Small and medium packers still stack cartons by hand at the end of the line. The work injures backs, and a fenced robot cell needs more floor than they have. They need a collaborative palletizing workstation: a robot that takes closed cartons from its own short infeed conveyor and stacks them on either of two pallets. One pallet can then be changed while the other is filled.

A specialist maker will sell it through dealers, who install it in a day, train the operators and keep few spares. It must arrive as one machine with its controls built in, run from an ordinary single-phase outlet, and be repairable on site. Pallets come and go from the front by hand pallet truck. People walk up to it during work, with no fence. An emergency stop must not drop the carton. A person caught by the machine must be freed even when mains power is off.

It is a middle-priced machine. Cost matters, but not at the expense of safety or uptime.

| Subject | Target or limit |
|---|---|
| Volume | 200 a year |
| Carton | 550 x 340 x 367 mm, 21 kg |
| Pallets | two, 1,200 x 1,200 x 150 mm |
| Stack | six layers, cartons flush with the pallet's edges |
| Floor area, with pallets and conveyor | at most 4.2 x 3.8 m |
| Mass, with conveyor and empty pallets | at most 800 kg |
| Supply | 230 V, 3.5 kW; air at 5 to 7 bar |
| Protection of arm and electrics | IP54 |
| Contact with people | ISO/TS 15066; at most 140 N on a trapped finger |
| Safety functions | PL d, category 3 |
| Tool face, for the user's other grippers | ISO 9409-1-50-4-M6 |

---

## Six layers set the height range
The farthest carton lies flush in a pallet's outer corner. With the pallets 800 mm apart, its centre is 325 mm along and 1,430 mm out from the column: √(325² + 1,430²) = 1,466 mm.

Carton tops run from 150 + 367 = 517 mm to 150 + 6 x 367 = 2,352 mm. The first wrist sits 345 mm above the carton's top, so it must work from 862 to 2,697 mm, a range of 1,835 mm.

## Arm, gantry or lift
| Option | At the brief's limits | Result |
|---|---|---|
| Gantry | a rigid ram with 1,835 mm of travel stands over 4 m high when raised | rejected |
| Arm on a fixed column | at the far corner, links of 825 + 765 mm cover 886 mm above and below the shoulder, 1,773 in all | 62 mm short |
| Fixed column, longer arm | it would be nearly straight at both extremes, and the shoulder has no torque to spare | rejected |
| Arm on a 600 mm lift | reaches carton tops up to 2,537 mm at the far corner | chosen |

The 886 mm comes from √(1,590² − 1,320²), after the arm's offsets of 138 mm outward and 158 mm sideways.

The base is a T. Its stem, 760 mm wide, lies between the pallets, and its bar lies behind them, so the floor in front stays free for pallet trucks. Pallets stop on the bar. Strips on the outriggers stop fork tips that come right through. Column and control cabinet share one pedestal, 380 mm wide.

Arm and carton weigh about 101 kg, with a moment of about 83 kg m about the column. The line from front foot to rear foot passes 0.47 m from the axis, which leaves 83 − 101 x 0.47 = 36 kg m of overhang. About 500 kg of station on some 0.4 m opposes it with 200 kg m.

## What each axis must hold
Carton, gripper and tool flange weigh about 26.7 kg. At full reach they alone load the shoulder with 26.7 x 9.81 x 1.728 = 453 N m. The arm's own weight brings the estimate to 813 N m.

| Axis | Needs | Has, rated / peak |
|---|---|---|
| Lift | 168 kg x 9.81 = 1.65 kN | 3 / 9 kN |
| Base | acceleration only | 819 / 1,147 N m |
| Shoulder | 813 N m | 819 / 1,147 N m |
| Elbow | 367 N m | 413 / 841 N m |
| Wrists, tool upright | 30.2 x 9.81 x 0.138 = 41 N m | 52 / 107 N m |

Rated torque is the lower of two limits: the motor's through its gear, and the reducer's average. At the elbow that is 4.3 x 160 x 0.6 = 413 N m. The shoulder's brake holds 10 x 160 = 1,600 N m at the output, losses aside.

All six joints follow one pattern in three sizes: hollow strain-wave reducer, frameless motor, spring brake, two encoders and a drive board. A tube through the middle carries the lines. This costs more than geared motors with outside cables, but no cable or hose can snag on a carton or a sleeve.

The upper arm is a 106 x 4 mm aluminium tube. At its ends, turned to 105 mm, 813 N m gives about 30 MPa.

## A lift that closes on its own cover
A 32 x 10 ball screw stands in a fixed bearing at its foot. A 750 W servo drives it by belt at 60:24. So 3,000 rpm gives 200 mm/s, and 2.4 N m gives 3.8 kN before losses. A chain would also lift, but it stretches and needs a catch. With the screw, a second brake sits on the screw itself: 12 N m holds 7.5 kN if the belt fails.

The platform parks 10 mm above the pedestal, where it could trap a hand. Bellows would hide the gap but not remove the pinch. Instead, normal work stays above the lowest 120 mm. Below that the lift may only creep down at 10 mm/s, and a safety mat on the cover stops it.

## Holding a leaking carton
A flat foam head seals over flap seams better than a few large cups. Its 35 cells of 34 mm give 31,800 mm² x 0.03 N/mm² = 950 N at 0.3 bar of vacuum, against 206 N of carton. Ports of 1.2 mm throttle any cell left open. The ejector's valve latches, so a stop does not release the carton.

A power cut can stop the compressor too, and an alarm on mains power would then be silent. So a sounder on the rear panel runs from the brake release unit's battery: at 1 W, 24 V x 2 Ah last 48 hours. A switch in the air unit sets it off below 4.5 bar, half a bar under the least supply. A latching relay arms it only while a carton is held, so air can be shut off at night in silence.

## Pieces for 200 stations a year
| Pieces | Material | Process, and what it asks |
|---|---|---|
| Joint housings, elbow end | A356 | sand cast, milled; one core that leaves through the mouths, 2.5 mm of stock |
| Caps, foot, link fittings, motor casings | 6061 | turned and drilled; the caps' ribs are milled |
| Output and tool flanges | 7075 | turned |
| Rotor shafts | C45 | turned, bearing journal ground |
| Link tubes | 6061 tube | ends turned, bonded and cross-pinned |
| Stem | S355 | turned in two parts, welded low down |
| Lift frame, carriage | S235 | sawn or laser cut, welded, then seats milled |
| Base, conveyor frame | S235 tube and plate | sawn, laser cut, welded |
| Covers, cabinet, door | DC01, mostly 2 mm | laser cut, bent |

Die-casting tools would not pay back at 200 to 600 housings of a kind. Milling them from solid would waste most of the block.

Bought parts include reducers, motors, brakes, encoders, bearings, rails, ball screw, drag chain, rollers, controls, pneumatics and screws.

## Power, bus and air
A 48 V pair, a bus cable and a 6 mm hose rise through a drag chain and a duct, then run inside every joint. The tubes' clear bores are 35.4, 21.4 and 12.4 mm. Hose and bus end in a coupling in the tool face, so the gripper comes off with four screws.

The emergency stop acts in two channels. It drops the mains and 48 V contactors, the lift's torque and the safe 24 V without which no drive board can power a motor or hold a brake open. A battery unit on the rear panel releases the brakes in pulses without mains, and a hexagon key winds the lift once the hatch in the cabinet is off.

## Building and servicing
1. Build each joint on its reducer, and leave the cap off.
2. Weld the base; add feet and outriggers.
3. Build the lift and bolt it down, then add cabinet, covers and platform.
4. Stack the arm outward, draw the lines through, plug in, close the caps.
5. Add the bench-built gripper, then the conveyor.

Boards lie directly under the caps. Servo and belt come out through a hatch behind the cabinet door. Six joints share three sizes of parts, which keeps spares few; changing a joint on site is to be tested.

## Check against the brief
| Target | Verdict |
|---|---|
| 200 a year | processes suit it; not costed |
| 21 kg carton | not yet shown: by estimate, under 1% is to spare at the shoulder at full reach; the arm must be weighed, and the joint's heat tested |
| Pallets | met: 20 mm free on each side of the base's stem |
| Six layers | reach met with 185 mm to spare; far cartons go down first; arm paths round a full stack to be tested. Flush edges are not assured: a pallet can stand 20 mm or more off sideways, and needs side guides before release |
| Floor area | met: 3.66 x 3.33 m over floor brackets, isolator knob and conveyor, of 4.2 x 3.8 m |
| 800 kg | met: about 710 kg, estimated |
| 230 V, 3.5 kW | arm (3 kW supply), lift and conveyor together could ask for more, so the controller shares out the power, and full torque and full speed never coincide; to be tested |
| Air | ejector planned for 6 bar; to be tested at 5 |
| IP54 | gaskets and joint seals provided; to be tested |
| 140 N on a finger | at the lift, the mat's stop adds an estimated 75 N to the mat's trip force, which must stay under 65 N; to be tested |
| Contact with arm and carton | not shown: the forces on a person whom the arm strikes or pinches, and on a hand between carton and stack, must be worked out, the speeds set to keep ISO/TS 15066, and the forces measured |
| PL d, category 3 | two channels in the stop and in each joint's monitoring; to be worked out from the parts' failure rates, and tested |
| Tool face | met: four M6 on a 50 mm circle, 31.5 mm pilot, 6 mm dowel |
| Carton kept at a stop | missed when air fails: the latching valve holds it while air lasts, but loss of air can drop it; to be tested. The alarm sends people clear as pressure sinks, but a sudden loss leaves them no time; whether it is heard at both pallets is to be tested. Before release, the station needs an air reserve that lasts while the arm sets the carton down, as it must as soon as pressure falls. The reserve's size is to be worked out from the longest set-down and the lowest pressure at which the ejector still holds, and may cost room; at the ejector's 100 l/min it can't outlast a long stop, so the carton can still drop then. That stays open until a mechanical catch for it is worked out |
| Freeing a person | provided at the arm, but missed at the lift, where it is slow: its key socket is behind the hatch, and a stack beside the cabinet door must be moved before the door opens fully; to be tested. Before release, the lift must be given a winding point on the rear panel, beside the brake release, where no stack stands; the drive from there, round the carriage's back, to the screw is to be worked out |
| Installed in a day | to be tested |
| Middle price | not costed |

The model still lacks the air reserve, the carton's catch, the pallets' side guides and the lift's winding point on the rear panel.

Weak spots:
- Without a scanner or light curtain on site, the tool is held to 250 mm/s, which makes the station slow. No carton rate is promised; the buyer must be asked what rate is needed.
- With the tool held level, the carton's centre is 0.53 m from a wrist's axis: 21 x 9.81 x 0.53 = 109 N m, over even its peak of 107. The controller therefore limits the load's moment when the tool tilts. Stacking needs no level tool.
- The carton nest on the conveyor is a change part for each carton size.

design.py (build123d, millimetres) builds the pieces and their assembly, and ends with product, the parts list, where each made piece names the folder of its shop programs. Its other words: bodies: what moves as one, the first standing still; joins: how the copies of a body hold; joints: a tree, each at 0 in the pose drawn; stops: copies that meet at the end of a range; couples: gears, screws, belts and cables; cables: drawn only; order: each copy with the way it comes from, and how far; show: about six seconds of the product at work; beside: lies by the product; yearly: how many are made in a year; spec: the ratings, loads, sizes and flows of such a product; drives: what moves each axis; tools: tool points with their payload. Part 1 of 6:

FILE: design.py
"""Collaborative palletizing station: a six-axis arm on a lifting column, with cabinet, base and infeed conveyor."""
import functools
from math import acos, asin, atan2, cos, degrees, hypot, radians, sin, sqrt, tan

from build123d import *


class Sizes:
    def __init__(self, **sizes):
        self.__dict__.update(sizes)


# ---------------------------------------------------------------- fasteners
# Cap screws of arm and lift are class 12.9, all others 10.9; on arm, gripper, lift, outriggers and pulleys they take a medium threadlocker.
CAP_HEAD = {2.5: 4.5, 3: 5.5, 4: 7, 5: 8.5, 6: 10, 8: 13, 10: 16}  # ISO 4762
KEY = {2.5: 2, 3: 2.5, 4: 3, 5: 4, 6: 5, 8: 6, 10: 8}
CLEAR = {2.5: 2.9, 3: 3.4, 4: 4.5, 5: 5.5, 6: 6.6, 8: 9, 10: 11}
NUT = {10: (16, 8.4), 12: (18, 10.8), 16: (24, 14.8)}  # ISO 4032
PITCH = {2.5: 0.45, 3: 0.5, 4: 0.7, 5: 0.8, 6: 1, 8: 1.25, 10: 1.5, 12: 1.75, 16: 2}
LENGTHS = (4, 5, 6, 8, 10, 12, 16, 20, 25, 30, 35, 40, 45, 50, 55, 60, 65, 70, 80, 90, 100)
SUNK_HEAD = 2.24  # ISO 10642, in diameters
SLIP, SOCKET_SLIP = 0.04, 0.1  # a pilot, and a spigot, is so much under its bore
BOND = 0.1  # a bonded seat has so much play
LEAD_IN = 0.5
TIGHT, DOWEL_GRIP = 0.01, 0.02  # the interference of a pressed bearing (k5 ground, N7 bored), and of a dowel in its reamed hole
INDEX_PLAY = 0.1  # of a dowel that only sets the angle of a flange, which a pilot centres and screws drive
RETAINER = 0.03  # the play of a bearing that a light retaining compound holds
CLINCH_HOLE, RIVET_NUT = 5.4, {5: (7, 10, 13.5, 7), 6: (9, 12, 15.5, 8)}  # M4 in sheet; in tube: hole, countersunk head, length, thread

# ---------------------------------------------------------------- arm
UPPER_ARM, FOREARM = 825, 765
BASE_ANGLE, SHOULDER_ANGLE = 7.3, 41.6  # from the conveyor's line; above level
BAND_STRETCH, BAND_GRIP, RADIAL_SINK = 0.04, 0.006, 0.3  # a stretched rubber band covers the radial screws of each socket


def socket(name, spigot, outer, step, depth, screw, count):
    """A bore that takes a spigot, which countersunk radial screws hold."""
    return Sizes(name=name, spigot=spigot, outer=outer, depth=depth, screw=screw, count=count,
                 screw_at=depth - screw - 1, band=depth + 1, step=step)


FOOT_SOCKET = socket("Foot", 162, 176, 172, 22, 6, 12)
SHOULDER_SOCKET = socket("Shoulder", 162, 186, 182, 22, 6, 12)
UPPER_ROOT_SOCKET = socket("Upper root", 126, 144, 140, 22, 6, 10)
UPPER_TIP_SOCKET = socket("Upper tip", 102, 118, 115, 20, 6, 8)
ELBOW_SOCKET = socket("Elbow", 136, 170, 166, 21, 6, 8)
FORE_ROOT_SOCKET = socket("Fore root", 90, 104, 101, 18, 5, 8)
WRIST_SOCKET = socket("Wrist", 76, 88, 85, 16, 4, 6)


def joint(**given):
    """One size of joint. z runs from the housing's output face to its cap; +x is toward the housing's branch."""
    j = Sizes(**given)
    j.out_face, j.nose_t = j.seat - j.gear_above, j.seat - j.gear_flange
    j.face = 0 if j.gear_d < j.d else j.seat  # the housing begins here: it wraps the reducer's flange, or ends behind it
    j.gear_rear = j.seat + j.gear_below
    j.input_end = j.gear_rear + j.input_stub
    j.rotor_z = j.input_end + 3
    j.stack_z = j.rotor_z + 2
    j.stack_end = j.stack_z + j.stack
    j.rotor_end = j.stack_end + 2
    j.plate_z = j.stack_end + j.winding + 1.5
    j.brake_z = j.plate_z + j.bearing[2] + WAVE_H + 2
    j.hub_end = j.brake_z + j.brake_t + 1
    j.shaft_end = j.hub_end + RING_T
    j.bracket_z = j.shaft_end + RING_T + 4
    j.bracket_end = j.bracket_z + j.tube_bearing[2] + 2
    j.board_z = j.bracket_end + SPACER
    j.flange_end = -j.gap - j.socket.depth
    j.flange_floor = j.out_face - j.flange_t
    j.motor_pilot = j.motor_d - 4
    j.casing_d = j.gear_body - CASING_PLAY
    j.drive_rated = min(j.average, round(j.motor[0] * j.ratio * j.efficiency))
    j.tail_d = j.bearing[0] - 0.1
    j.ring_d = j.tube_bearing[0] + 10
    j.lead_r = j.motor_d / 2 - 3.5 - j.lead / 2
    j.bracket_d = j.lip_d - j.bracket_play
    j.trunk_flat, j.lead_flat = j.lead_circle / 2 - 7, j.lead_circle / 2 - 2.5
    j.trunk_x = j.trunk_flat + 1.7 * j.power + 1.6
    return j


SPACER, BOARD_T, BOARD_HOLE, INSERT_T = 5, 1.6, {3: 3.2, 4: 4.3}, 2
TIE_ANGLE, PILLAR_ANGLE, BRAKE_ANGLE, LEAD_ANGLE, CAP_ANGLES = 45, 60, 30, 120, (35, 145, 215, 325)
WAVE_H, RING_T, LINER_T, LINER_BEAD, STATOR_GAP, TUBE_STOP = 1.5, 5, 0.3, 0.3, 0.5, 1
CASING_PLAY, RIB_ANGLES = 0.1, (90, 180, 270)  # the motor casing lies in heat paste on three ribs of its housing, which are bored with the reducer's pilot
# The drives inside the housings. A reducer has its rated torque at 2000 rpm, the average that it bears for good, and its repeated peak: those of the high-torque type,
# which has 1.3 times the standard type's and the same flange, pilot, output and input as the hollow units 45, 40 and 20.
# tube_grip: the cable tube's interference in the output flange; bracket_play: the encoder bracket's play in the housing
# motor: rated and peak N m, rpm, N m for each ampere; key: width, length, depth in the shaft; seal: PTFE and foam rings' thickness, the foam's diameter
LARGE = joint(name="Large", d=202, wall=6, gap=3, seat=26, socket=SHOULDER_SOCKET, flange_t=9, dish=130, rib=20, seal=(1.6, 2, 172),
              gear=45, ratio=160, rated=523, average=819, peak=1147, efficiency=0.6, speed=120, gear_grams=(6800, 2000, 860),
              gear_d=195, gear_flange=16, gear_circle=180, gear_screw=6, gear_screws=18, gear_body=160, gear_below=44, gear_above=32,
              out_d=134, out_circle=100, out_screw=8, out_screws=12, dowel=6,
              gear_bore=52, gear_shaft=62, input_d=70, input_stub=8, input_circle=61, input_screw=4,
              motor_d=140, stack=30, winding=6.5, air_d=106, rotor_bore=72, slots=24, motor=(8.9, 24.5, 3200, 0.165), motor_grams=(920, 330, 800),
              tie_r=75, tie=5, shaft_bore=44, shoulder=53, bearing=(50, 65, 7), key=(4, 16, 1.8),
              brake_d=114, brake_t=22, brake_r=51, brake_screw=5, brake_nm=10, brake_grams=(1200, 150), lead_circle=134, pillar_r=62.5,
              tube_d=42, tube_bore=36, tube_grip=0.06, bracket_play=0.16, tube_bearing=(40, 52, 7), pillar=4, board_d=150, lead=4.5, phase_pitch=7, power=6, power_pitch=7.2, bus=4,
              lip_d=176, cord=2, cap_h=24, cap_floor=7, cap_edge=9, cap_r=95, cap_screw=4, groove=(5, 4, 10, 7), insert=(30, 120, -40))
MEDIUM = joint(name="Medium", d=170, wall=5.5, gap=3, seat=24, socket=ELBOW_SOCKET, flange_t=8, dish=108, rib=15, seal=(1.6, 2, 162),
               gear=40, ratio=160, rated=382, average=586, peak=841, efficiency=0.6, speed=120, gear_grams=(5236, 1540, 660),
               gear_d=175, gear_flange=14, gear_circle=158, gear_screw=6, gear_screws=12, gear_body=140, gear_below=40, gear_above=30,
               out_d=118, out_circle=88, out_screw=6, out_screws=12, dowel=6,
               gear_bore=46, gear_shaft=55, input_d=64, input_stub=8, input_circle=55, input_screw=4,
               motor_d=115, stack=25, winding=6.5, air_d=87, rotor_bore=72, slots=24, motor=(4.3, 12, 3200, 0.165), motor_grams=(550, 185, 367),
               tie_r=62.5, tie=5, shaft_bore=29, shoulder=37.4, bearing=(35, 47, 7), key=(4, 12, 1.8),
               brake_d=94, brake_t=17, brake_r=42, brake_screw=4, brake_nm=4.5, brake_grams=(640, 80), lead_circle=112, pillar_r=51.5,
               tube_d=26, tube_bore=22, tube_grip=0.04, bracket_play=0.16, tube_bearing=(25, 37, 7), pillar=4, board_d=126, lead=3.5, phase_pitch=6, power=4.5, power_pitch=7.2, bus=3.5,
               lip_d=146, cord=2, cap_h=20, cap_floor=6, cap_edge=8, cap_r=79, cap_screw=4, groove=(4, 3.5, 8, 7), insert=(26, 100, -32))
SMALL = joint(name="Small", d=96, wall=4.5, gap=2, seat=15, socket=WRIST_SOCKET, flange_t=7, dish=58, rib=10, seal=(1, 1.5, 85),
              gear=20, ratio=100, rated=52, average=64, peak=107, efficiency=0.65, speed=180, gear_grams=(880, 276, 120),
              gear_d=90, gear_flange=8, gear_circle=84, gear_screw=3, gear_screws=12, gear_body=74, gear_below=25.5, gear_above=19,
              out_d=62, out_circle=46, out_screw=4, out_screws=8, dowel=4,
              gear_bore=21, gear_shaft=26, input_d=34, input_stub=6, input_circle=27.5, input_screw=3,
              motor_d=60, stack=18, winding=4.5, air_d=43, rotor_bore=33, slots=18, motor=(0.8, 2.3, 3000, 0.165), motor_grams=(145, 22, 85),
              tie_r=33.2, tie=3, shaft_bore=16.5, shoulder=21.4, bearing=(20, 32, 7), key=(3, 10, 0.9),
              brake_d=59, brake_t=12, brake_r=25.5, brake_screw=3, brake_nm=1.3, brake_grams=(175, 30), lead_circle=73, pillar_r=33.2,
              tube_d=15.4, tube_bore=13, tube_grip=0.03, bracket_play=0.06, tube_bearing=(15, 24, 5), pillar=3, board_d=78, lead=1.6, phase_pitch=3.5, power=2.6, power_pitch=5, bus=3,
              lip_d=80, cord=1, cap_h=12, cap_floor=5, cap_edge=4, cap_r=44, cap_screw=2.5, groove=(2.5, 2, 5.5, 5), insert=(14, 56, -18))

# housings: length to the cap, place and reach of the branch, radius of the blend between barrel and branch
BASE_HOUSING = Sizes(joint=LARGE, length=192, branch_z=82, reach=146, socket=SHOULDER_SOCKET, blend=3)
SHOULDER_HOUSING = Sizes(joint=LARGE, length=186, branch_z=82, reach=134, socket=UPPER_ROOT_SOCKET, blend=5)
ELBOW_HOUSING = Sizes(joint=MEDIUM, length=173, branch_z=81, reach=110, socket=FORE_ROOT_SOCKET, blend=4)
WRIST_HOUSING = Sizes(joint=SMALL, length=140, branch_z=66, reach=70, socket=WRIST_SOCKET, blend=3)
ELBOW_END = Sizes(joint=MEDIUM, length=218, branch_z=127, reach=118, socket=UPPER_TIP_SOCKET, blend=12, waist=(150, 43, 63))
CAST_STOCK, CAST_FILLET, CHIN_PLAY = 2.5, 3, 2

UPPER_TUBE, FORE_TUBE = (106, 4), (80, 4)  # diameter, wall
# link fittings: outside diameter, length outside the housing, depth of the tube's seat, and the cone at the tube's end (its small diameter and length)
UPPER_ROOT = Sizes(socket=UPPER_ROOT_SOCKET, tube=UPPER_TUBE, d=138, length=42, seat=38, cone=(134, 2))
UPPER_TIP = Sizes(socket=UPPER_TIP_SOCKET, tube=UPPER_TUBE, d=130, length=36, seat=32, cone=(113, 15))
FORE_ROOT = Sizes(socket=FORE_ROOT_SOCKET, tube=FORE_TUBE, d=98, length=42, seat=38, cone=(88, 15))
FORE_TIP = Sizes(socket=WRIST_SOCKET, tube=FORE_TUBE, d=86, length=46, seat=40, cone=(84, 1))
LINK_PIN, LINK_PIN_AT = (6, 20), 12  # two cross pins, so far from each end of a tube, set its length and clock it while the glue cures, and back the bond; flush
LINK_TURNED, LINK_GAP, LINK_PIN_PLAY = 1, 1, 0.1  # a tube's ends are turned so much under its drawn size, and stand so far off the fittings' floors; glue fills the pins' play
UPPER_TUBE_FROM = SHOULDER_HOUSING.reach + UPPER_ROOT.length - UPPER_ROOT.seat + LINK_GAP
UPPER_TUBE_L = UPPER_ARM - UPPER_TUBE_FROM - (ELBOW_END.reach + UPPER_TIP.length - UPPER_TIP.seat + LINK_GAP)
FORE_TUBE_FROM = ELBOW_HOUSING.reach + FORE_ROOT.length - FORE_ROOT.seat + LINK_GAP
FORE_TUBE_L = FOREARM - FORE_TUBE_FROM - (WRIST_HOUSING.reach + FORE_TIP.length - FORE_TIP.seat + LINK_GAP)

FOOT_H, FOOT_FLOOR, FOOT_CIRCLE, FOOT_PILOT, FOOT_PORT, FOOT_PORT_Z, FOOT_DOWEL = 106, 12, 126, 90, 24, 25, 8
FOOT_DOWEL_AT = Rot(0, 0, 30) * Pos(FOOT_CIRCLE / 2, 0, 0)
CONNECTOR, CONNECTOR_SCREWS, CONNECTOR_GRIP = (-54, 40, -120, -70, 39), [(-44, -93), (30, -95)], 17  # on the platform, beside the foot: x, y and height
TOOL_H, TOOL_D, TOOL_PILOT, TOOL_RECESS, TOOL_CIRCLE, TOOL_DOWEL = 40, 63, 31.5, 9, 50, 6  # ISO 9409-1-50-4-M6
# In the flange's middle, air and bus pass a coupling that mates as the gripper goes on: each half's body, flange and screw circle; the nose's diameter and length
TOOL_SOCKET, TOOL_PLUG, COUPLING_NOSE, COUPLING_T, COUPLING_SCREW = (20, 35, 28), (18, 30, 24.6), (14, 8), 2, 2.5

# ---------------------------------------------------------------- gripper and what it works on
STEM_D, STEM_BORE, STEM_L, STEM_FLANGE_T, STEM_FOOT_D, STEM_FOOT_CIRCLE, STEM_PILOT = 28, 18, 190, 10, 86, 68, 36
STEM_SPIGOT, STEM_FILLET, STEM_NECK, STEM_NECK_BORE, STEM_BACKING = 4, 4, 30, 14, 6  # the foot's neck, and the spigot on it that backs the weld
HEAD_L, HEAD_W, HEAD_H, HEAD_ROOF, HEAD_WALL, HEAD_CORNER = 380, 260, 29, 4, 14, 11
HEAD_BOSS, HEAD_WAY, HEAD_PLATE_T, FOAM_T = 86, (20, 18), 3, 15  # the boss props the plate, and has a way through its side
HEAD_CORD, HEAD_GROOVE, HEAD_GROOVE_IN, HEAD_SCREW_IN = 2, (2.5, 1.55), 11, 6  # the chamber's seal, and the screws outside it
SUCTION_GRID, SUCTION_PITCH, SUCTION_PORT, SUCTION_CELL = (7, 5), 46, 1.2, 34  # 950 N at 0.3 bar of vacuum
EJECTOR, EJECTOR_X, EJECTOR_SCREWS, EJECTOR_PORT = (90, 40, 16), 120, 76, (10, 8, 10)  # its sockets: diameter, length, under its top
CARTON, PALLET, PALLET_GAP = (550, 340, 367), (1200, 1200, 150), 800
FLAP_SEAM, FLAP_SEAM_PITCH = (4, 130, 4), 200

# ---------------------------------------------------------------- base
DECK_Z, DECK_T, DECK_FRONT, DECK_REAR, DECK_HALF, BAR_FRONT, BAR_HALF = 200, 10, 850, -875, 380, -605, 785
LONG_BEAM, CROSS_BEAM, REAR_BEAM = (80, 180, 4), (60, 100, 4), (180, 100, 4)  # width, height, wall
CROSS_BEAM_X, END_PLATE_T, FLOOR_GAP = (-150, 200), 6, 6
LUG, FRONT_FOOT, REAR_FOOT = (80, 110, 16), (804, 245), (-695, 700)
OUTRIGGER, OUTRIGGER_Y, OUTRIGGER_BOLTS = (80, 80, 6), (420, 1745), (480, 740)
BRACKET_T, BRACKET_FOOT, BRACKET_TAB, BRACKET_SCREWS = 5, 80, 110, (40, 85)
STRIP_T, STRIP_SCREWS = 6, (860, 1260, 1660)
FOOT_ACCESS, CASTER_PITCH, CASTER_HOLE = 36, 48, 18  # over each front foot: a plugged hole, and four for a transport caster's bracket
DECK_FRAME, DECK_FRAME_X, DECK_FRAME_HALF = (30, 30, 2), (-600, -385), 290

# ---------------------------------------------------------------- lift
STROKE, SCREW_X, SCREW_LEAD, MOTOR_X = 600, 20, 10, 172.3
LIFT_FOOT, LIFT_FOOT_T = (-120, 155, 155), 20
LIFT_BOLTS = [(x, y) for x in (-100, 135) for y in (-135, -50, 50, 135)]
UPRIGHT, LIFT_BACK_T, RAIL_SHIM = (160, 20), 20, 1  # shims are chosen in steps of 0.02, to match the two weldments' milled widths
RAIL_SEAT, BLOCK_SEAT, SPOT_FACE, EDGE_STOCK = 3, 1.5, 1, 2  # milled off after welding: under the rails, the blocks, the nut and the support, and the top beam
LIFT_BACK_X, TOP_BEAM_Z, TOP_BEAM = 100, 1060, (-35, 218, 60, 15)
RAIL, RAIL_L, RAIL_PITCH, RAIL_HEIGHT = (23, 22), 940, 120, 36  # profile rail 25
BLOCK, BLOCK_HOLES, BLOCK_FLANGE, BLOCK_Z = (70, 84), (57, 45), 14, (300, 490)
CARRIAGE_HALF, CARRIAGE_SIDE, CARRIAGE_BACK_T, NUT_PLATE_T = 82, (160, 15), 10, 20
# From each end of the working stroke to its limit switch, and to its buffers. A stop takes 0.1 s: 1 at the 10 mm/s that is allowed below, 20 at 200 mm/s above.
TRIP, OVERTRAVEL, BUFFER_PAD = (1, 2), (3, 25), (50, 10)
SLOW_ZONE = 120  # below this the gap under the platform is less than an arm needs
BUFFER, BOTTOM_BUFFERS = (40, 20, 23), [(-55, y) for y in (-62, -21, 21, 62)]  # peak thrust and weight, 10.6 kN, squeeze the four by 1.1, and leave 2.9 over the mat
TOP_BUFFER, TOP_BUFFERS = (30, 40, 23), [(64, -48), (64, 48)]  # full speed and 7.4 kN squeeze the two by 15; the screw's brake lies 18 behind their faces
LIMIT_SWITCH, LIMIT_Y, ZONE_Y, SWITCH_SLOT = (12, 60), 56, -74, 6  # a switch trips when half its face is covered, and is set in a slot, so far each way
SCREW_BRAKE, SCREW_BRAKE_HUB, SCREW_BRAKE_KEY = (94, 22, 85), (24, 38), (8, 18, 4)  # diameter, thickness, bolt circle; bore and diameter; width, length, depth in the shaft
BEAM_DOWEL, MAT_T, MAT_BORDER, MAT_LEAD = (6, 20), 3, 12, (-150, 85)
PLATFORM, PLATFORM_T, PLATFORM_PILOT, PLATFORM_SINK, MOUNT_Z = 204, 20, 6, 9, 1205
PLATFORM_SCREWS = [(x, y) for x in (-62, 0, 62) for y in (-74.5, 74.5)]
BALL_NUT, TOP_BEARING = (50, 80, 65, 14, 80), (20, 42, 12)
SUPPORT, SUPPORT_L, SUPPORT_SINK = (63, 79, 80, 27), 57, 13  # FK25: pilot, square, bolt circle and flange; its length; its counterbores
SUPPORT_STACK, SCREW_END, SCREW_THREAD, LOCK_NUT_T, SCREW_SOCKET = 58, 76, 20, 15, (8, 10)  # its bearings with their collars, and the screw's end for them; a hexagon socket in the other end
LIFT_PULLEYS, SERVO, SERVO_PLAY = (95.5, 38.2), (80, 165, 70, 90, 19), 2  # the servo shifts so far each way to tension its belt
SERVO_WASHER = (5.3, 15, 2)  # DIN 7349
PULLEY_KEY = (6, 25, 3.5, 2.8)  # DIN 6885: width, length, depth in shaft and hub
HOOD_X, HOOD_TOP, HOOD_H, HOOD_SCREWS = (-265, -55), 1255, 50, (-92, -68)
DUCT, DUCT_Z, DUCT_BRACKET_T, DUCT_LEG, DUCT_SCREWS, DUCT_PLAY = (30, 60, 2), 500, 4, (24, 14), (-88, 50), 4  # the leg: its height and its screws'
CHAIN_X, CHAIN_TOP, CHAIN_SECTION, CHAIN_ROOM, CHAIN_TAB, CHAIN_SCREWS = (-232, -136), 880, (28, 54), (21, 38), (3, 22), (21, 12)

# ---------------------------------------------------------------- pedestal and cabinet
SHEET, SEAM, HALF, TOP_Z, LIP = 2, 1, 190, 1175, 25
REAR_X, COLUMN_X, DESK_X, FRONT_X, CORNER = -300, 114, 555, 846, 30
OPENING, DOOR_GAP, DOOR_RIM = (227, 794, 232, 1145), 3, 21
GASKET, GASKET_LIP, GASKET_GAP, POCKET = (9, 4.1), (2.5, 2.7), 3, (276, -124)  # the hinges lie in a pocket outside the gasket
PIVOT, HINGE_Z, PARTITION_X, LOCKS = (238, -182), (340, 1020), 225, [(762, 326), (762, 827)]
DOOR_FRAME_X, DOOR_FRAME_IN, DOOR_FRAME_W, DOOR_FRAME_H = (304, 734), 32, 24, 22
HATCH, HATCH_LAP = (-90, 56, 810, 1145), 15  # in the partition: servo and belt come out here
PANEL_HOLE = 22.3  # IEC 60947-5-1
SCREEN, SCREEN_AT, CONTROLS_AT, CONTROLS_PITCH = (258, 172), 155, 321, 56  # down the desk from its top edge
LAMPS, PALLET_BUTTONS, ISOLATOR_Z, VENT, VENT_Z = [(468, -140), (468, 140)], (102, 808), 697, 154, 322
LOUVRES, LOUVRE_PITCH = 15, 8
INLETS, AIR_UNIT = [(-150, 405), (-150, 488)], (90, 488)
EXHAUST_AT = (420, 1030)
RELEASE_UNIT, RELEASE_AT, RELEASE_STUB = (120, 160, 60), (100, 1000), (30, 6)  # on the rear panel
GUARD_SOCKETS, GUARD_SOCKET_D = [(70, 860), (110, 860)], 16  # M12, A-coded, for the cell's scanner or light curtain and for an enabling switch
ALARM_AT, SWITCH_STUB_D = (-100, 1000), 12  # on the rear panel: the alarm for failing air, and the neck of the air unit's pressure switch
# mounting plate and switchgear
PLATE_X, PLATE_Z, PLATE_Y, PLATE_T, DIN_Z, DIN_X = (275, 775), (245, 885), 162, 4, 800, (295, 750)
EARTH_AT, DECK_EARTH, DOOR_EARTH_Z = (305, 865), (310, 40), 700
# name, what is bought, width, height, depth, grams, x, z
PANEL_UNITS = [("Controller", "robot controller, 24 V 40 W, terminated CAN FD and EtherCAT, 32 inputs and 32 outputs", 220, 150, 70, 1900, 400, 610),
               ("Lift drive", "servo drive 230 V 750 W with 24 V control supply, safe torque off, safely limited speed and position, safe brake outputs with a release input, and chopper", 55, 160, 160, 1500, 585, 610),
               ("Mains filter", "mains filter 250 V 20 A", 60, 110, 45, 450, 715, 610),
               ("Drive supply", "enclosed power supply 48 V 3000 W, 62.5 A", 278, 178, 64, 4000, 440, 385),
               ("Brake chopper", "shunt regulator 48 V with braking resistor 300 W", 60, 165, 40, 700, 690, 385),
               ("Lift resistor", "braking resistor 50 ohm 200 W, aluminium housed", 36, 165, 30, 400, 745, 385),
               ("Arm breaker", "DC circuit breaker C40, 80 V", 36, 60, 64, 130, 620, 320),
               ("Arm contactor", "DC contactor 48 V 80 A, coil 24 V, with mirror contact", 56, 70, 64, 450, 620, 440)]
DIN_UNITS = [("Terminals", "terminal block row with earth terminals, 10 mm2, 57 A", 70, 60, 48, 260, 345),
             ("Safety controller", "safety controller 24 V, two channels, PL d, with CANopen Safety and safe monitoring of a robot's position, speed and torque", 45, 100, 115, 300, 412),
             ("Logic supply", "rail power supply 24 V 240 W, 10 A", 63, 125, 114, 1000, 476),
             ("Contactor", "contactor 25 A, coil 24 V DC, with mirror contact", 45, 78, 90, 480, 545),
             ("Contactor", "contactor 25 A, coil 24 V DC, with mirror contact", 45, 78, 90, 480, 600),
             ("Inverter", "frequency inverter 230 V 200 W, with fuse, motor overload protection and stop ramp", 64, 110, 110, 600, 657),
             ("Breaker", "circuit breaker 2-pole C16", 36, 85, 70, 230, 710)]

# ---------------------------------------------------------------- conveyor
CONVEYOR_X, CONVEYOR_HALF, SIDE_RAIL, SIDE_RAIL_TOP = (-2440, -830), 230, (40, 80, 3), 570
LEG_X, LEG_Z, LEG_PLATE_T, BRACE, BRACE_Z = (-2235, -950), 100, 12, (40, 40, 2), 180
TOP_BRACE_X, TIE_SCREWS = (-2015, -1245), (-740, -640)
ROLLER_D, ROLLER_HALF, ROLLER_Z, ROLLER_FIRST, ROLLER_PITCH, ROLLERS, AXLE_D = 50, 184, 553, -860, 110, 15, 12
GROOVE_D, GROOVE_Y, ROUND_BELT = 38, (150, 166), 5
FINGER_GUARD, FINGER_GUARD_L = (50, 30, 2), 50  # inside each round belt, it fills both nips
GUIDE_H, GUIDE_Y, GUIDE_FOOT, GUIDE_SCREWS = 72, 210, 24, (-915, -1355, -1905, -2345)
NEST_T, NEST_SPACER, NEST_STOP, NEST_PLAY, NEST_MOUTH = 6, 10, 20, 2, (-1700, -1450)  # a change part for each size of carton, between the guides
GEARMOTOR, GEARMOTOR_AT, MOTOR_PLATE = (90, 235, 74), (-2336, 420), (-2430, -2280, 350, 6)
GEARMOTOR_PLAY = 4  # it slides so far each way to tension its belt
GUARD_X, GUARD_Z, GUARD_DEPTH, GUARD_POSTS = (-2436, -2232), (342, 580), 100, [(-2412, 372), (-2412, 465)]
CONVEYOR_PULLEY, CONVEYOR_PULLEY_Y, FLANGE_BEARING_HOLES = 38.2, -251, 48

# ---------------------------------------------------------------- what follows from these
ROLLER_X = [ROLLER_FIRST - k * ROLLER_PITCH for k in range(ROLLERS)]
CARTON_Z = ROLLER_Z + ROLLER_D / 2
HEAD_TOP = CARTON_Z + CARTON[2] + FOAM_T + HEAD_PLATE_T + HEAD_H
WRIST_Z = HEAD_TOP + STEM_L + TOOL_H + SMALL.gap + WRIST_HOUSING.branch_z
SHOULDER_Z = MOUNT_Z + FOOT_H + LARGE.gap + BASE_HOUSING.branch_z
FOREARM_ANGLE = degrees(asin((WRIST_Z - SHOULDER_Z - UPPER_ARM * sin(radians(SHOULDER_ANGLE))) / FOREARM))
WRIST_OFFSET = WRIST_HOUSING.branch_z + SMALL.gap + WRIST_HOUSING.reach
FRAME_TOP = DECK_Z - DECK_T
LIFT_FLOOR = DECK_Z + LIFT_FOOT_T
CARRIAGE_Z = (LIFT_FLOOR + BUFFER[1] + OVERTRAVEL[0] + BUFFER_PAD[1], MOUNT_Z - PLATFORM_T)
NUT_PLATE_TOP = TOP_BEAM_Z - TOP_BUFFER[1] - OVERTRAVEL[1] - STROKE
# y and z of the lift's switches: the nut plate comes to the lower limit; the carriage's side leaves the upper limit, and the slow zone's switch
SWITCHES = [(LIMIT_Y, NUT_PLATE_TOP - NUT_PLATE_T - TRIP[0]), (ZONE_Y, CARRIAGE_Z[0] + STROKE + TRIP[1]), (ZONE_Y, CARRIAGE_Z[0] + SLOW_ZONE)]
RAIL_FOOT_Y, UPRIGHT_TOP = CARRIAGE_HALF - BLOCK_SEAT + RAIL_HEIGHT, TOP_Z - SHEET
UPRIGHT_Y, RAIL_Z = RAIL_FOOT_Y + RAIL_SHIM, (LIFT_FLOOR + UPRIGHT_TOP - RAIL_L) / 2
UPRIGHT_BACK, NUT_Z = UPRIGHT_Y - RAIL_SEAT + UPRIGHT[1], NUT_PLATE_TOP - NUT_PLATE_T + SPOT_FACE
RAIL_HOLES = [RAIL_L / 2 + (k - 3.5) * RAIL_PITCH for k in range(8)]
COVER_H = TOP_Z - SHEET - DECK_Z
INNER = CONVEYOR_HALF - SIDE_RAIL[0]

UP = Vector(0, 0, 1)
OUT = Vector(-cos(radians(BASE_ANGLE)), sin(radians(BASE_ANGLE)), 0)  # the way the arm reaches
SIDE = UP.cross(OUT)  # along the shoulder's axis, toward its cap
UPPER_WAY = OUT * cos(radians(SHOULDER_ANGLE)) + UP * sin(radians(SHOULDER_ANGLE))
FORE_WAY = OUT * cos(radians(FOREARM_ANGLE)) + UP * sin(radians(FOREARM_ANGLE))
SHOULDER = UP * SHOULDER_Z + SIDE * (BASE_HOUSING.reach + LARGE.gap + SHOULDER_HOUSING.branch_z)
ELBOW = SHOULDER + UPPER_WAY * UPPER_ARM
ELBOW_FAR = ELBOW - SIDE * (ELBOW_END.branch_z + MEDIUM.gap + ELBOW_HOUSING.branch_z)
WRIST_1 = ELBOW_FAR + FORE_WAY * FOREARM
WRIST_2 = WRIST_1 + SIDE * WRIST_OFFSET
WRIST_3 = WRIST_2 + OUT * WRIST_OFFSET


# ================================================================ features that many pieces share
LOW = (Align.CENTER, Align.CENTER, Align.MIN)
HIGH = (Align.CENTER, Align.CENTER, Align.MAX)
FLIP = Rot(180, 0, 0)
X, Y, Z = Vector(1, 0, 0), Vector(0, 1, 0), Vector(0, 0, 1)


def frame(origin, x, z):
    return Plane(origin=origin, x_dir=x, z_dir=z).location


def ring(radius, count, z=0, start=0):
    return [Rot(0, 0, start + k * 360 / count) * Pos(radius, 0, z) for k in range(count)]


def radial(radius, count, z):
    """Places round the z axis whose own z points outward."""
    return [p * Rot(0, 90, 0) for p in ring(radius, count, z, 180 / count)]


def spots(points, z=0):
    return [Pos(x, y, z) for x, y in points]


def grid(dx, dy):
    return [(x * dx / 2, y * dy / 2) for x in (-1, 1) for y in (-1, 1)]


def flipped(places):
    return [p * FLIP for p in places]


def chamfered(corners):
    """The points of an outline; a corner's third number is its chamfer."""
    points = []
    for k, corner in enumerate(corners):
        if len(corner) == 2:
            points.append(corner)
            continue
        for other in (corners[k - 1], corners[(k + 1) % len(corners)]):
            share = corner[2] / hypot(other[0] - corner[0], other[1] - corner[1])
            points.append(tuple(corner[i] + (other[i] - corner[i]) * share for i in (0, 1)))
    return points


def outline(points, plane=Plane.XY):
    area = sum(a[0] * b[1] - b[0] * a[1] for a, b in zip(points, points[1:] + points[:1]))
    with BuildSketch(plane) as sketch:
        Polygon(*(points if area > 0 else points[::-1]), align=None)
    return sketch.sketch


def rectangle(x0, x1, y0, y1):
    return [(x0, y0), (x1, y0), (x1, y1), (x0, y1)]


def turn(corners, mode=Mode.ADD, on=Plane.XY):
    """Revolves a half section of (radius, z) about the plane's z axis."""
    section = Plane(origin=on.origin, x_dir=on.x_dir, z_dir=-on.y_dir)
    revolve(outline(chamfered(corners), section), axis=Axis(on.origin, on.z_dir), mode=mode)


def sleeve(bore, outside, z0, z1, edge=0, mouth=0):
    outer, inner = (edge,) if edge else (), (mouth,) if mouth else ()
    return [(bore / 2, z0, *inner), (outside / 2, z0, *outer), (outside / 2, z1, *outer), (bore / 2, z1, *inner)]


def block(x0, x1, y0, y1, z0, z1, mode=Mode.ADD):
    with Locations((x0, y0, z0)):
        Box(x1 - x0, y1 - y0, z1 - z0, align=Align.MIN, mode=mode)


def drill(places, d, depth):
    """Holes from each place down its own z."""
    with Locations(*places):
        Cylinder(d / 2, depth, align=HIGH, mode=Mode.SUBTRACT)


def countersink(places, screw, depth, sink=0):
    top = SUNK_HEAD * screw / 2 + sink
    drill(places, CLEAR[screw], depth)
    with Locations(*[p * Pos(0, 0, 0.5) * Rot(0, 0, 45) for p in places]):
        Cone(0.5, top + 0.5, top, align=HIGH, mode=Mode.SUBTRACT)


def lead_in(places, d):
    with Locations(*places):
        Cone(d / 2, d / 2 + LEAD_IN, LEAD_IN, align=HIGH, mode=Mode.SUBTRACT)


def counterbore(places, screw, depth, sink):
    drill(places, CLEAR[screw], depth)
    drill(places, CAP_HEAD[screw] + (1 if screw > 3 else 0.5), sink)


def flange(a, b, height, t=SHEET, angle=90, on=Plane.XY, shape=None):
    """Bends a flange up from the edge a-b, which has the sheet on its left; the inside radius is one thickness.
    height: over the outside of a square bend. Returns the flange's outer face: x from b to a, y away from the bend, z inward."""
    start, end = on.from_local_coords((*a, 0)), on.from_local_coords((*b, 0))
    width, back = (end - start).length, (start - end).normalized()
    axis = Axis(end + on.z_dir * 2 * t, back)
    edge = outline(rectangle(0, width, 0, t), Plane(origin=end, x_dir=back, z_dir=back.cross(on.z_dir)))
    revolve(edge, axis=axis, revolution_arc=angle)
    face = Plane(origin=end.rotate(Axis((0, 0, 0), back), angle) + axis.position - axis.position.rotate(Axis((0, 0, 0), back), angle),
                 x_dir=back, z_dir=on.z_dir.rotate(Axis((0, 0, 0), back), angle))
    extrude(outline(shape or rectangle(0, width, 0, height - 2 * t), face), t, dir=face.z_dir)
    return face


def seat_rivet_nuts(places, screw, wall):
    hole, head, *_ = RIVET_NUT[screw]
    drill(places, hole, wall)
    with Locations(*places):
        Cone(hole / 2, head / 2, (head - hole) / 2, align=HIGH, mode=Mode.SUBTRACT)


def box_tube(section, length):
    """Hollow section along z from 0."""
    width, height, wall = section
    with BuildSketch() as sketch:
        RectangleRounded(width, height, 1.5 * wall)
        RectangleRounded(width - 2 * wall, height - 2 * wall, 0.5 * wall, mode=Mode.SUBTRACT)
    extrude(sketch.sketch, length)


def hexagon(across, z0, z1, mode=Mode.ADD):
    with BuildSketch(Plane.XY.offset(z0)) as sketch:
        RegularPolygon(across / 2, 6, major_radius=False)
    extrude(sketch.sketch, z1 - z0, mode=mode)


def screw_length(grip, screw, engaged=1.4):
    return min(n for n in LENGTHS if n >= grip + engaged * screw - 0.01)


# ================================================================ standard parts
@functools.cache
def make_screw(standard, d, length):
    with BuildPart() as screw:
        if standard == "ISO4762":
            turn([(0, -length), (d / 2, -length), (d / 2, 0), (CAP_HEAD[d] / 2, 0), (CAP_HEAD[d] / 2, d), (0, d)])
            hexagon(KEY[d], d / 2, d, Mode.SUBTRACT)
        elif standard == "ISO10642":
            turn([(0, -length), (d / 2, -length), (d / 2, (1 - SUNK_HEAD) * d / 2), (SUNK_HEAD * d / 2, 0), (0, 0)])
            hexagon(0.62 * d, -0.45 * d, 0, Mode.SUBTRACT)
        elif standard == "ISO7380":
            turn([(0, -length), (d / 2, -length), (d / 2, 0), (0.95 * d, 0), (0.95 * d, 0.15 * d), (0.45 * d, 0.55 * d), (0, 0.55 * d)])
            hexagon(0.62 * d, 0.2 * d, 0.55 * d, Mode.SUBTRACT)
        else:
            Cylinder(d / 2, length, align=HIGH)
            hexagon(d / 2, -0.4 * length, 0, Mode.SUBTRACT)
    return screw.part


@functools.cache
def make_nut(bore, across, height):
    with BuildPart() as nut:
        hexagon(across, 0, height)
        drill([Pos(0, 0, height)], bore, height)
    return nut.part


@functools.cache
def make_clinch_nut():
    with BuildPart() as nut:
        turn([(2, -0.9), (CLINCH_HOLE / 2, -0.9), (CLINCH_HOLE / 2, 0), (3.95, 0), (3.95, 2), (2, 2)])
    return nut.part


@functools.cache
def make_rivet_nut(screw):
    """Its head lies flush with z = 0. Setting folds its neck to a collar behind the wall; drawn unfolded."""
    hole, head, length, thread = RIVET_NUT[screw]
    with BuildPart() as nut:
        turn([(screw / 2, -length), (hole / 2, -length), (hole / 2, (hole - head) / 2), (head / 2, 0), (0.58 * screw, 0), (0.58 * screw, thread - length), (screw / 2, thread - length)])
    return nut.part


@functools.cache
def make_ring(bore, outside, height, edge=0, mouth=0):
    """Spacers, dowels, bands, flat rings and the rings of bearings."""
    with BuildPart() as part:
        turn(sleeve(bore, outside, 0, height, edge, mouth))
    return part.part


@functools.cache
def make_race(bearing, outer):
    bore, outside, width = bearing
    split = bore / 2 + 0.16 * (outside - bore) + (0.1 if outer else 0)
    track = [(split, 0), (split, 0.35 * width), (split + 0.15 * width, width / 2), (split, 0.65 * width), (split, width)]
    back = (outside if outer else bore) / 2
    with BuildPart() as race:
        turn([*track, (back, width, 0.3), (back, 0, 0.3)])
    return race.part


@functools.cache
def make_o_ring(bore, cord):
    with BuildPart() as part:
        Torus((bore + cord) / 2, cord / 2)
    return part.part


def crush_chamfer(cord):
    """An O-ring lies in this chamfer, between a pilot and a face, and is squeezed by a fifth."""
    return round(1.35 * cord, 1)


@functools.cache
def make_pillar(j):
    height = j.bracket_z - j.brake_z
    with BuildPart() as pillar:
        hexagon(CAP_HEAD[j.pillar], 0, height)
        Cylinder(j.pillar / 2, 6, align=HIGH)
        drill([Pos(0, 0, height)], j.pillar, 12)
    return pillar.part


@functools.cache
def make_grommet(bore, hole, wall, ways=()):
    """Its flange lies on z = 0; it is a little thicker than its hole. ways: x, y and diameter of each cable that it grips and seals."""
    with BuildPart() as grommet:
        turn([(bore / 2, -wall), (0.515 * hole, -wall), (0.515 * hole, 0), (hole / 2 + 1, 0), (hole / 2 + 1, 0.8), (bore / 2, 0.8)])
        for x, y, d in ways:
            drill([Pos(x, y, 0.8)], d, wall + 0.8)
    return grommet.part


def make_wear_ring(j):
    """It runs on the nose ring, which backs it where the foam presses, and so seals the joint's gap."""
    return make_ring(j.socket.spigot + 0.4, j.d - 2, j.seal[0])


def make_gap_seal(j):
    """A foam ring behind the wear ring, squeezed by 30%: it seals on the link, and keeps the wear ring pressed on."""
    return make_ring(j.socket.spigot, j.seal[2], j.seal[1])


def make_wave_washer(j):
    """At its working height; drawn without its waves."""
    return make_ring(j.bearing[1] - 4.6, j.bearing[1] - 0.4, WAVE_H)


def make_band(s):
    """As it sits, stretched onto its step."""
    return make_ring(round(s.step * (1 - BAND_GRIP), 1), s.outer, s.band)


# ================================================================ joints: bought units
def gear_spots(j, z):
    return ring(j.gear_circle / 2, j.gear_screws, z, 180 / j.gear_screws)


def output_spots(j, z):
    return ring(j.out_circle / 2, j.out_screws, z, 180 / j.out_screws)


def input_spots(j, z):
    return ring(j.input_circle / 2, 6, z, 30)


def tie_spots(j, z):
    return ring(j.tie_r, 4, z, TIE_ANGLE)


def pillar_spots(j, z):
    return ring(j.pillar_r, 3, z, PILLAR_ANGLE)


def brake_spots(j, z):
    return ring(j.brake_r, 3, z, BRAKE_ANGLE)


def reader_spots(j, z):
    return ring(j.ring_d / 2 + 10, 2, z, 90)


def cap_spots(j, z):
    return [Rot(0, 0, a) * Pos(j.cap_r, 0, z) for a in CAP_ANGLES]


def socket_spots(s, face, radius):
    return [face * p for p in radial(radius, s.count, -s.screw_at)]


@functools.cache
def make_reducer_housing(j):
    body, top, bore = j.gear_body / 2, j.seat - j.gear_flange, j.gear_shaft / 2 + 0.5
    with BuildPart() as case:
        turn([(j.out_d / 2 + 0.5, 0.5), (body, 0.5, 0.8), (body, top), (j.gear_d / 2, top), (j.gear_d / 2, j.seat), (body, j.seat), (body, j.gear_rear, 0.5),
              (j.motor_pilot / 2 - SLIP / 2, j.gear_rear), (j.motor_pilot / 2 - SLIP / 2, j.gear_rear + 2, 0.5), (j.input_d / 2 + 0.5, j.gear_rear + 2),
              (j.input_d / 2 + 0.5, j.gear_rear - 6), (bore, j.gear_rear - 6), (bore, j.seat - 2), (j.out_d / 2 + 0.5, j.seat - 2)])
        drill(gear_spots(j, j.seat), CLEAR[j.gear_screw], j.gear_flange)
        drill(tie_spots(j, j.gear_rear), j.tie, 14)
    return case.part


@functools.cache
def make_reducer_output(j):
    with BuildPart() as output:
        turn(sleeve(j.gear_shaft + 1, j.out_d, j.out_face, j.seat - 2.3, 0.5))
        drill(flipped(output_spots(j, j.out_face)), j.out_screw, 2.5 * j.out_screw)
        drill([Pos(j.out_circle / 2, 0, j.out_face) * FLIP], j.dowel - DOWEL_GRIP, j.dowel * 1.5)
    return output.part


@functools.cache
def make_reducer_input(j):
    with BuildPart() as shaft:
        turn([(j.gear_bore / 2, j.out_face + 1), (j.gear_shaft / 2, j.out_face + 1), (j.gear_shaft / 2, j.gear_rear - 5.7), (j.input_d / 2, j.gear_rear - 5.7),
              (j.input_d / 2, j.input_end), (j.gear_bore / 2, j.input_end, 0.4)])
        drill(input_spots(j, j.input_end), j.input_screw, 9)
    return shaft.part


@functools.cache
def make_stator(j):
    with BuildPart() as stack:
        turn(sleeve(j.air_d, j.motor_d, 0, j.stack, 0.4))
        with Locations(*ring(j.air_d / 2, j.slots)):
            Box(3, 1.5, j.stack, align=LOW, mode=Mode.SUBTRACT)
    return stack.part


@functools.cache
def make_winding(j):
    with BuildPart() as winding:
        turn([(j.air_d / 2 + 1.5, 0), (j.motor_d / 2 - 3, 0), (j.motor_d / 2 - 3, j.winding, 1.5), (j.air_d / 2 + 1.5, j.winding, 1.5)])
    return winding.part


@functools.cache
def make_rotor(j):
    with BuildPart() as rotor:
        turn(sleeve(j.rotor_bore, j.air_d - 1.2, 0, j.rotor_end - j.rotor_z, mouth=0.4))
    return rotor.part


def hub_d(j):
    return j.bearing[0] + 10


@functools.cache
def make_brake(j):
    with BuildPart() as brake:
        turn([(hub_d(j) / 2 + 0.3, j.brake_z), (j.brake_d / 2, j.brake_z), (j.brake_d / 2, j.brake_z + j.brake_t, 0.8), (hub_d(j) / 2 + 0.3, j.brake_z + j.brake_t)])
        drill(brake_spots(j, j.brake_z + j.brake_t), CLEAR[j.brake_screw], j.brake_t)
    return brake.part


def brake_key_shape(j, mode=Mode.ADD):
    """The round-ended key under the brake's hub, or its keyway in the rotor shaft."""
    width, length, depth = j.key
    with BuildSketch(Plane.YZ.offset(j.tail_d / 2 - depth)) as sketch:
        with Locations((0, (j.brake_z + j.hub_end) / 2)):
            SlotOverall(length, width, rotation=90)
    extrude(sketch.sketch, width, mode=mode)


@functools.cache
def make_brake_key(j):
    with BuildPart() as key:
        brake_key_shape(j)
    return key.part


@functools.cache
def make_brake_hub(j):
    """Keyed; its collar stands on the bearing's inner ring, and the motor ring holds it there."""
    (width, _, depth), bore, collar, low = j.key, (j.tail_d + SLIP) / 2, j.bearing[0] / 2 + 1.8, j.plate_z + j.bearing[2]
    with BuildPart() as hub:
        turn([(bore, low, LEAD_IN), (collar, low), (collar, j.brake_z + 0.5), (hub_d(j) / 2, j.brake_z + 0.5), (hub_d(j) / 2, j.hub_end, 0.5), (bore, j.hub_end)])
        block(0, j.tail_d / 2 - depth + width + 0.1, -width / 2, width / 2, low, j.hub_end, Mode.SUBTRACT)
    return hub.part


def ring_screw_spot(radius):
    return Pos(-radius, 0, RING_T / 2) * Rot(0, -90, 0)


@functools.cache
def make_encoder_ring(bore, outside):
    """A set screw holds it, at 0.1 N m and with threadlocker, so that it comes off for work on the brake."""
    with BuildPart() as part:
        turn([((bore + SLIP) / 2, 0), (outside / 2, 0), (outside / 2, RING_T), ((bore + SLIP) / 2, RING_T, 0.3)])
        drill([ring_screw_spot(outside / 2)], 3, outside / 2)
    return part.part


@functools.cache
def make_reader(j):
    with BuildPart() as reader:
        turn(sleeve(j.tube_d + 2, j.ring_d + 28, j.bracket_z - 2.4, j.bracket_z))
        turn(sleeve(j.ring_d + 2, j.ring_d + 12, j.shaft_end + 0.8, j.bracket_z - 2.4))  # its skirt reaches round the output ring, down to the motor ring
        drill(reader_spots(j, j.bracket_z), CLEAR[2.5], 2.4)
    return reader.part


# ================================================================ joints: made pieces except the caps
def nose_section(j):
    """It stands on the reducer's flange, beside the screws' heads, and covers them; its face is the one that the wear ring runs on."""
    bore, roof, head = max(j.gear_body + BOND, j.socket.spigot + 0.2) / 2, j.nose_t - j.gear_screw - 0.5, CAP_HEAD[j.gear_screw] / 2 + 0.2
    if j.face:  # in view: a cone from the link up to the flange
        leg = j.gear_circle / 2 + head
        return [(bore, 0), (j.d / 2 - 1, 0), (j.gear_d / 2, j.nose_t / 2), (j.gear_d / 2, j.nose_t), (leg, j.nose_t), (leg, roof), (bore, roof, LEAD_IN)]
    leg, rim = j.gear_circle / 2 - head, j.gear_d / 2 + 0.5 - BOND
    return [(bore, 0), (rim, 0), (rim, roof, LEAD_IN), (leg, roof), (leg, j.nose_t), (bore, j.nose_t, 0.3)]


@functools.cache
def make_nose_ring(j):
    with BuildPart() as part:
        turn(nose_section(j))
    return part.part


def flange_section(j):
    """The cable tube is pressed into its middle, until its faced end stands on a shoulder."""
    rim, seat, lip, stop = j.socket.spigot / 2 - SOCKET_SLIP / 2, j.tube_bearing[0] / 2, j.tube_bore / 2 + LINER_BEAD, j.flange_floor + TUBE_STOP
    return [(lip, j.flange_floor), (j.dish / 2, j.flange_floor), (j.dish / 2, j.flange_end, LEAD_IN), (rim, j.flange_end, 1), (rim, -0.5, LEAD_IN),
            (j.out_d / 2 + SLIP / 2, -0.5, LEAD_IN), (j.out_d / 2 + SLIP / 2, j.out_face), (seat, j.out_face, 0.3), (seat, stop), (lip, stop)]


@functools.cache
def make_output_flange(j):
    s = j.socket
    with BuildPart() as part:
        turn(flange_section(j))
        drill(output_spots(j, j.out_face), CLEAR[j.out_screw], j.flange_t)
        drill([Pos(j.out_circle / 2, 0, j.out_face)], j.dowel + INDEX_PLAY, j.flange_t)
        drill(socket_spots(s, Pos(0, 0, -j.gap), s.spigot / 2), s.screw, (s.spigot - j.dish) / 2 + 1)
    return part.part


def cable_tube_section(j, stock=0):
    """stock: what is left on its body for grinding."""
    bore, seat, end, body = j.tube_bore / 2, (j.tube_bearing[0] + j.tube_grip) / 2, (j.tube_bearing[0] - RETAINER) / 2, j.tube_d / 2 + stock
    foot = j.flange_floor + TUBE_STOP
    return [(bore, foot), (seat, foot, 0.2), (seat, j.out_face + 1), (body, j.out_face + 1), (body, j.shaft_end + 1), (end, j.shaft_end + 1),
            (end, j.bracket_end, 0.3), (bore, j.bracket_end, 0.3)]


@functools.cache
def make_cable_tube(j):
    with BuildPart() as tube:
        turn(cable_tube_section(j))
    return tube.part


@functools.cache
def make_tube_liner(j):
    """It lines the cable tube, and stands out at both mouths, so that leads and hose rub on no metal; a bead snaps out behind the lower one."""
    bore, outside, low, high = j.tube_bore / 2 - LINER_T, j.tube_bore / 2 - 0.02, j.flange_floor + TUBE_STOP - 2.5, j.bracket_end
    with BuildPart() as liner:
        turn([(bore, low), (outside, low), (outside + LINER_BEAD, low + 2), (outside + LINER_BEAD, low + 2.4), (outside, low + 2.4),
              (outside, high), (outside + 0.9, high), (outside + 0.9, high + 1), (bore, high + 1, 0.8)])
    return liner.part


def casing_section(j):
    stator = j.motor_d / 2 + BOND / 2
    return [(j.motor_pilot / 2, j.gear_rear, LEAD_IN), (j.casing_d / 2, j.gear_rear, LEAD_IN), (j.casing_d / 2, j.plate_z, LEAD_IN), (stator, j.plate_z, LEAD_IN),
            (stator, j.stack_z), (j.motor_pilot / 2, j.stack_z)]


@functools.cache
def make_motor_casing(j):
    with BuildPart() as casing:
        turn(casing_section(j))
        drill(tie_spots(j, j.plate_z), CLEAR[j.tie], j.plate_z - j.gear_rear)
    return casing.part


def shaft_section(j, stock=0):
    """stock: what the lathe leaves on the bearing's journal for grinding."""
    bore, pilot, seat, journal = j.shaft_bore / 2, j.gear_bore / 2 - SLIP / 2, j.rotor_bore / 2 - BOND / 2, (j.bearing[0] + TIGHT) / 2 + stock
    journal_end = j.plate_z + j.bearing[2]
    return [(bore, j.input_end - 3), (pilot, j.input_end - 3, LEAD_IN), (pilot, j.input_end), (seat + 2, j.input_end), (seat + 2, j.rotor_z), (seat, j.rotor_z),
            (seat, j.rotor_end, 0.3), (j.shoulder / 2, j.rotor_end), (j.shoulder / 2, j.plate_z), (journal, j.plate_z), (journal, journal_end),
            (j.tail_d / 2, journal_end + 1), (j.tail_d / 2, j.shaft_end, 0.3), (bore, j.shaft_end)]

@functools.cache
def make_rotor_shaft(j):
    with BuildPart() as shaft:
        turn(shaft_section(j))
        drill(input_spots(j, j.rotor_end), CLEAR[j.input_screw], j.rotor_end - j.input_end)
        brake_key_shape(j, Mode.SUBTRACT)
    return shaft.part


def brake_plate_section(j):
    """The spigot centres the plate in the casing, and stops short of the stator. The bearing floats in its seat, under a wave washer."""
    spigot, seat, lip = (j.motor_d + BOND - SOCKET_SLIP) / 2, (j.bearing[1] + RETAINER) / 2, j.bearing[1] / 2 - 2
    low, floor, rim = j.stack_end + STATOR_GAP, j.plate_z + j.bearing[2] + WAVE_H, j.casing_d / 2 - 0.2
    return [(j.motor_pilot / 2, low), (spigot, low, LEAD_IN), (spigot, j.plate_z), (rim, j.plate_z), (rim, j.brake_z, LEAD_IN),
            (lip, j.brake_z), (lip, floor), (seat, floor), (seat, j.plate_z, LEAD_IN), (j.motor_pilot / 2, j.plate_z)]


def lead_slot(j):
    """Width of the slot for the phase leads, and the radius at which its round end has its centre."""
    return round(3 * j.lead + 3), j.lead_r + j.lead / 4


@functools.cache
def make_brake_plate(j):
    thick = j.brake_z - j.plate_z
    with BuildPart() as plate:
        turn(brake_plate_section(j))
        drill(tie_spots(j, j.brake_z), CLEAR[j.tie], thick)
        drill(brake_spots(j, j.brake_z), j.brake_screw, thick)
        drill(pillar_spots(j, j.brake_z), j.pillar, thick)
        width, start = lead_slot(j)
        with BuildSketch(Plane.XY.offset(j.stack_end)):  # the phase leads rise here, inside the pilot that the housing brings down over the motor
            with Locations(Rot(0, 0, LEAD_ANGLE) * Pos(start + 20, 0)):
                SlotCenterToCenter(40, width)
        extrude(amount=j.brake_z - j.stack_end, mode=Mode.SUBTRACT)
    return plate.part


def bracket_section(j):
    """Its rim lies in heat paste in the housing's bore for the cap. That centres the cable tube's bearing, and takes the bridge's heat to housing and cap:
    0.5 K/W in the pad and 0.4 in the large bracket, so 30 W lift the bridge 27 K over the wall."""
    seat = (j.tube_bearing[1] + RETAINER) / 2
    return [(seat - 1.5, j.bracket_z), (j.bracket_d / 2, j.bracket_z, LEAD_IN), (j.bracket_d / 2, j.bracket_end, LEAD_IN), (seat, j.bracket_end, LEAD_IN),
            (seat, j.bracket_z + 2), (seat - 1.5, j.bracket_z + 2)]


@functools.cache
def make_encoder_bracket(j):
    thick = j.bracket_end - j.bracket_z
    with BuildPart() as bracket:
        turn(bracket_section(j))
        drill(pillar_spots(j, j.bracket_end), CLEAR[j.pillar], thick)
        drill(reader_spots(j, j.bracket_end), 2.5, thick)
        for angle, flat in board_flats(j):
            with Locations(Rot(0, 0, angle) * Pos(flat + 20, 0, j.bracket_z)):
                Box(40, j.d, thick, align=LOW, mode=Mode.SUBTRACT)
    return bracket.part


def board_flats(j):
    """Angle and place of the two flats in the rims of board and bracket: for the trunk, and for the joint's own leads."""
    return [(0, j.trunk_flat), (LEAD_ANGLE, j.lead_flat)]


def board_plugs(j):
    """The mouth of each socket on the drive board; its x is the way that the lead leaves."""
    rim, inward, side = Rot(0, 0, LEAD_ANGLE), Rot(0, 0, 180), 1.5 * j.phase_pitch + 9.5
    return {"branch power": Pos(j.trunk_x - 3.1 * j.power, 4 + (j.power + j.power_pitch) / 2), "branch bus": Pos(j.trunk_flat - 4, -1 - 2 * j.bus),
            "tube power": Rot(0, 0, 262) * Pos(j.tube_d / 2 + 4 + 2.3 * j.power, 0) * inward, "tube bus": Rot(0, 0, 75) * Pos(j.tube_d / 2 + 9, 0) * inward,
            "motor": rim * Pos(j.lead_circle / 2 - 2.5 * j.lead - 1, 0), "brake": rim * Pos(j.lead_flat - 6, side), "encoder": rim * Pos(j.lead_flat - 6, -side)}


@functools.cache
def make_drive_board(j):
    with BuildPart() as board:
        turn(sleeve(j.tube_d, j.board_d, 0, BOARD_T))
        drill(pillar_spots(j, BOARD_T), BOARD_HOLE[j.pillar], BOARD_T)
        for angle, flat in board_flats(j):
            with Locations(Rot(0, 0, angle) * Pos(flat + 20, 0, 0)):
                Box(40, j.d, BOARD_T, align=LOW, mode=Mode.SUBTRACT)
    return board.part


@functools.cache
def make_heat_pad(j):
    """Between the board's bridge and the bracket, as it sits; the bridge's parts sink into it."""
    half = 2 * j.phase_pitch + 10
    with BuildPart() as pad:
        block(j.tube_bearing[1] / 2 + 2, j.lead_flat - 4, -half, half, 0, SPACER)
    return pad.part


def cap_section(j):
    spigot, ceiling = j.lip_d / 2 - 0.1, j.cap_h - j.cap_floor
    return [(0, ceiling), (spigot - 2, ceiling), (spigot - 2, -4), (spigot, -4, LEAD_IN), (spigot, 0), (j.d / 2, 0, LEAD_IN), (j.d / 2, j.cap_h, j.cap_edge), (0, j.cap_h)]


def groove_places(j):
    width, _, pitch, count = j.groove
    return [width + k * pitch for k in range(count)]


def cap_grip(j):
    return j.cap_h - j.cap_edge - j.cap_screw


INSERT_CORNER = 5


@functools.cache
def make_cap(j):
    width, length, x = j.insert
    with BuildPart() as cap:
        turn(cap_section(j))
        with Locations(*spots([(g, 0) for g in groove_places(j)], j.cap_h)):  # cooling ribs
            Box(j.groove[0], j.d, j.groove[1], align=HIGH, mode=Mode.SUBTRACT)
        with BuildSketch(Plane.XY.offset(j.cap_h)):
            with Locations((x, 0)):
                RectangleRounded(width + 0.4, length + 0.4, INSERT_CORNER + 0.2)
        extrude(amount=-INSERT_T, mode=Mode.SUBTRACT)
        counterbore(cap_spots(j, j.cap_h), j.cap_screw, j.cap_h, j.cap_h - cap_grip(j))
    return cap.part


@functools.cache
def make_cap_insert(j):
    with BuildPart() as insert:
        with BuildSketch():
            RectangleRounded(*j.insert[:2], INSERT_CORNER)
        extrude(amount=INSERT_T)
    return insert.part


# ================================================================ cast housings
def branch_face(h):
    return Plane(origin=(h.reach, 0, h.branch_z), x_dir=(0, 0, 1), z_dir=(1, 0, 0))


MOUTH = Plane(origin=(0, 0, 0), x_dir=(1, 0, 0), z_dir=(0, 0, -1))  # the elbow end's socket
SEAT_RING, CAP_LIP = {"Large": 18, "Medium": 17, "Small": 13}, 12


def lip_depth(h):
    """The lip under the cap reaches down round the encoder bracket."""
    return CAP_LIP if h is ELBOW_END else h.length - h.joint.bracket_z - 2


@functools.cache
def housing_skin(h, stock=0):
    """The outside of a casting, with stock on its three faces."""
    radius, branch = h.joint.d / 2, h.socket.outer / 2
    with BuildPart() as skin:
        if h is ELBOW_END:
            waist, middle, end = h.waist
            with BuildSketch(Plane(origin=(0, 0, 0), x_dir=(-1, 0, 0), z_dir=(0, 1, 0))):
                with BuildLine():
                    Polyline((radius, end), (radius, h.length + stock), (0, h.length + stock), (0, -stock), (radius, -stock), (radius, 2 * middle - end))
                    Spline((radius, 2 * middle - end), (waist / 2, middle), (radius, end), tangents=[(0, 1)] * 3, tangent_scalars=[1] * 3)
                make_face()
            revolve(axis=Axis.Z)
        else:
            turn([(0, h.joint.face - stock), (radius, h.joint.face - stock), (radius, h.length + stock), (0, h.length + stock)])
        turn([(0, -h.reach), (branch, -h.reach), (branch, stock), (0, stock)], on=branch_face(h))
        crease = [e for e in skin.edges() if e.geom_type == GeomType.BSPLINE and e.center().X > 1 and abs(hypot(e.center().Y, e.center().Z - h.branch_z) - branch) < 0.1]
        fillet(crease, h.blend)
    return skin.part


def housing_ribs(j):
    """Three ribs inside the barrel, rounded into its wall; their tops slope up to it."""
    room, crest, low = j.d / 2 - j.wall, j.gear_body / 2 - CAST_STOCK - 2, j.seat + SEAT_RING[j.name] - 4
    high = j.stack_end + room + 2 - crest
    with BuildPart() as ribs:
        with BuildSketch(Plane.XY.offset(low)) as plan:
            Circle(room + 1)
            Circle(room - 0.01, mode=Mode.SUBTRACT)
            with Locations(*[Rot(0, 0, angle) * Pos(crest, 0) for angle in RIB_ANGLES]):
                Rectangle(room - crest, j.rib, align=(Align.MIN, Align.CENTER))
            fillet([v for v in plan.vertices() if abs(hypot(v.X, v.Y) - room + 0.01) < 1e-4 and abs(v.X) + abs(v.Y) > room + 1], CAST_FILLET)
        extrude(amount=high - low)
        turn([(crest, low), (room + 2, low), (room + 2, high), (crest, j.stack_end)], Mode.INTERSECT)
    return ribs.part
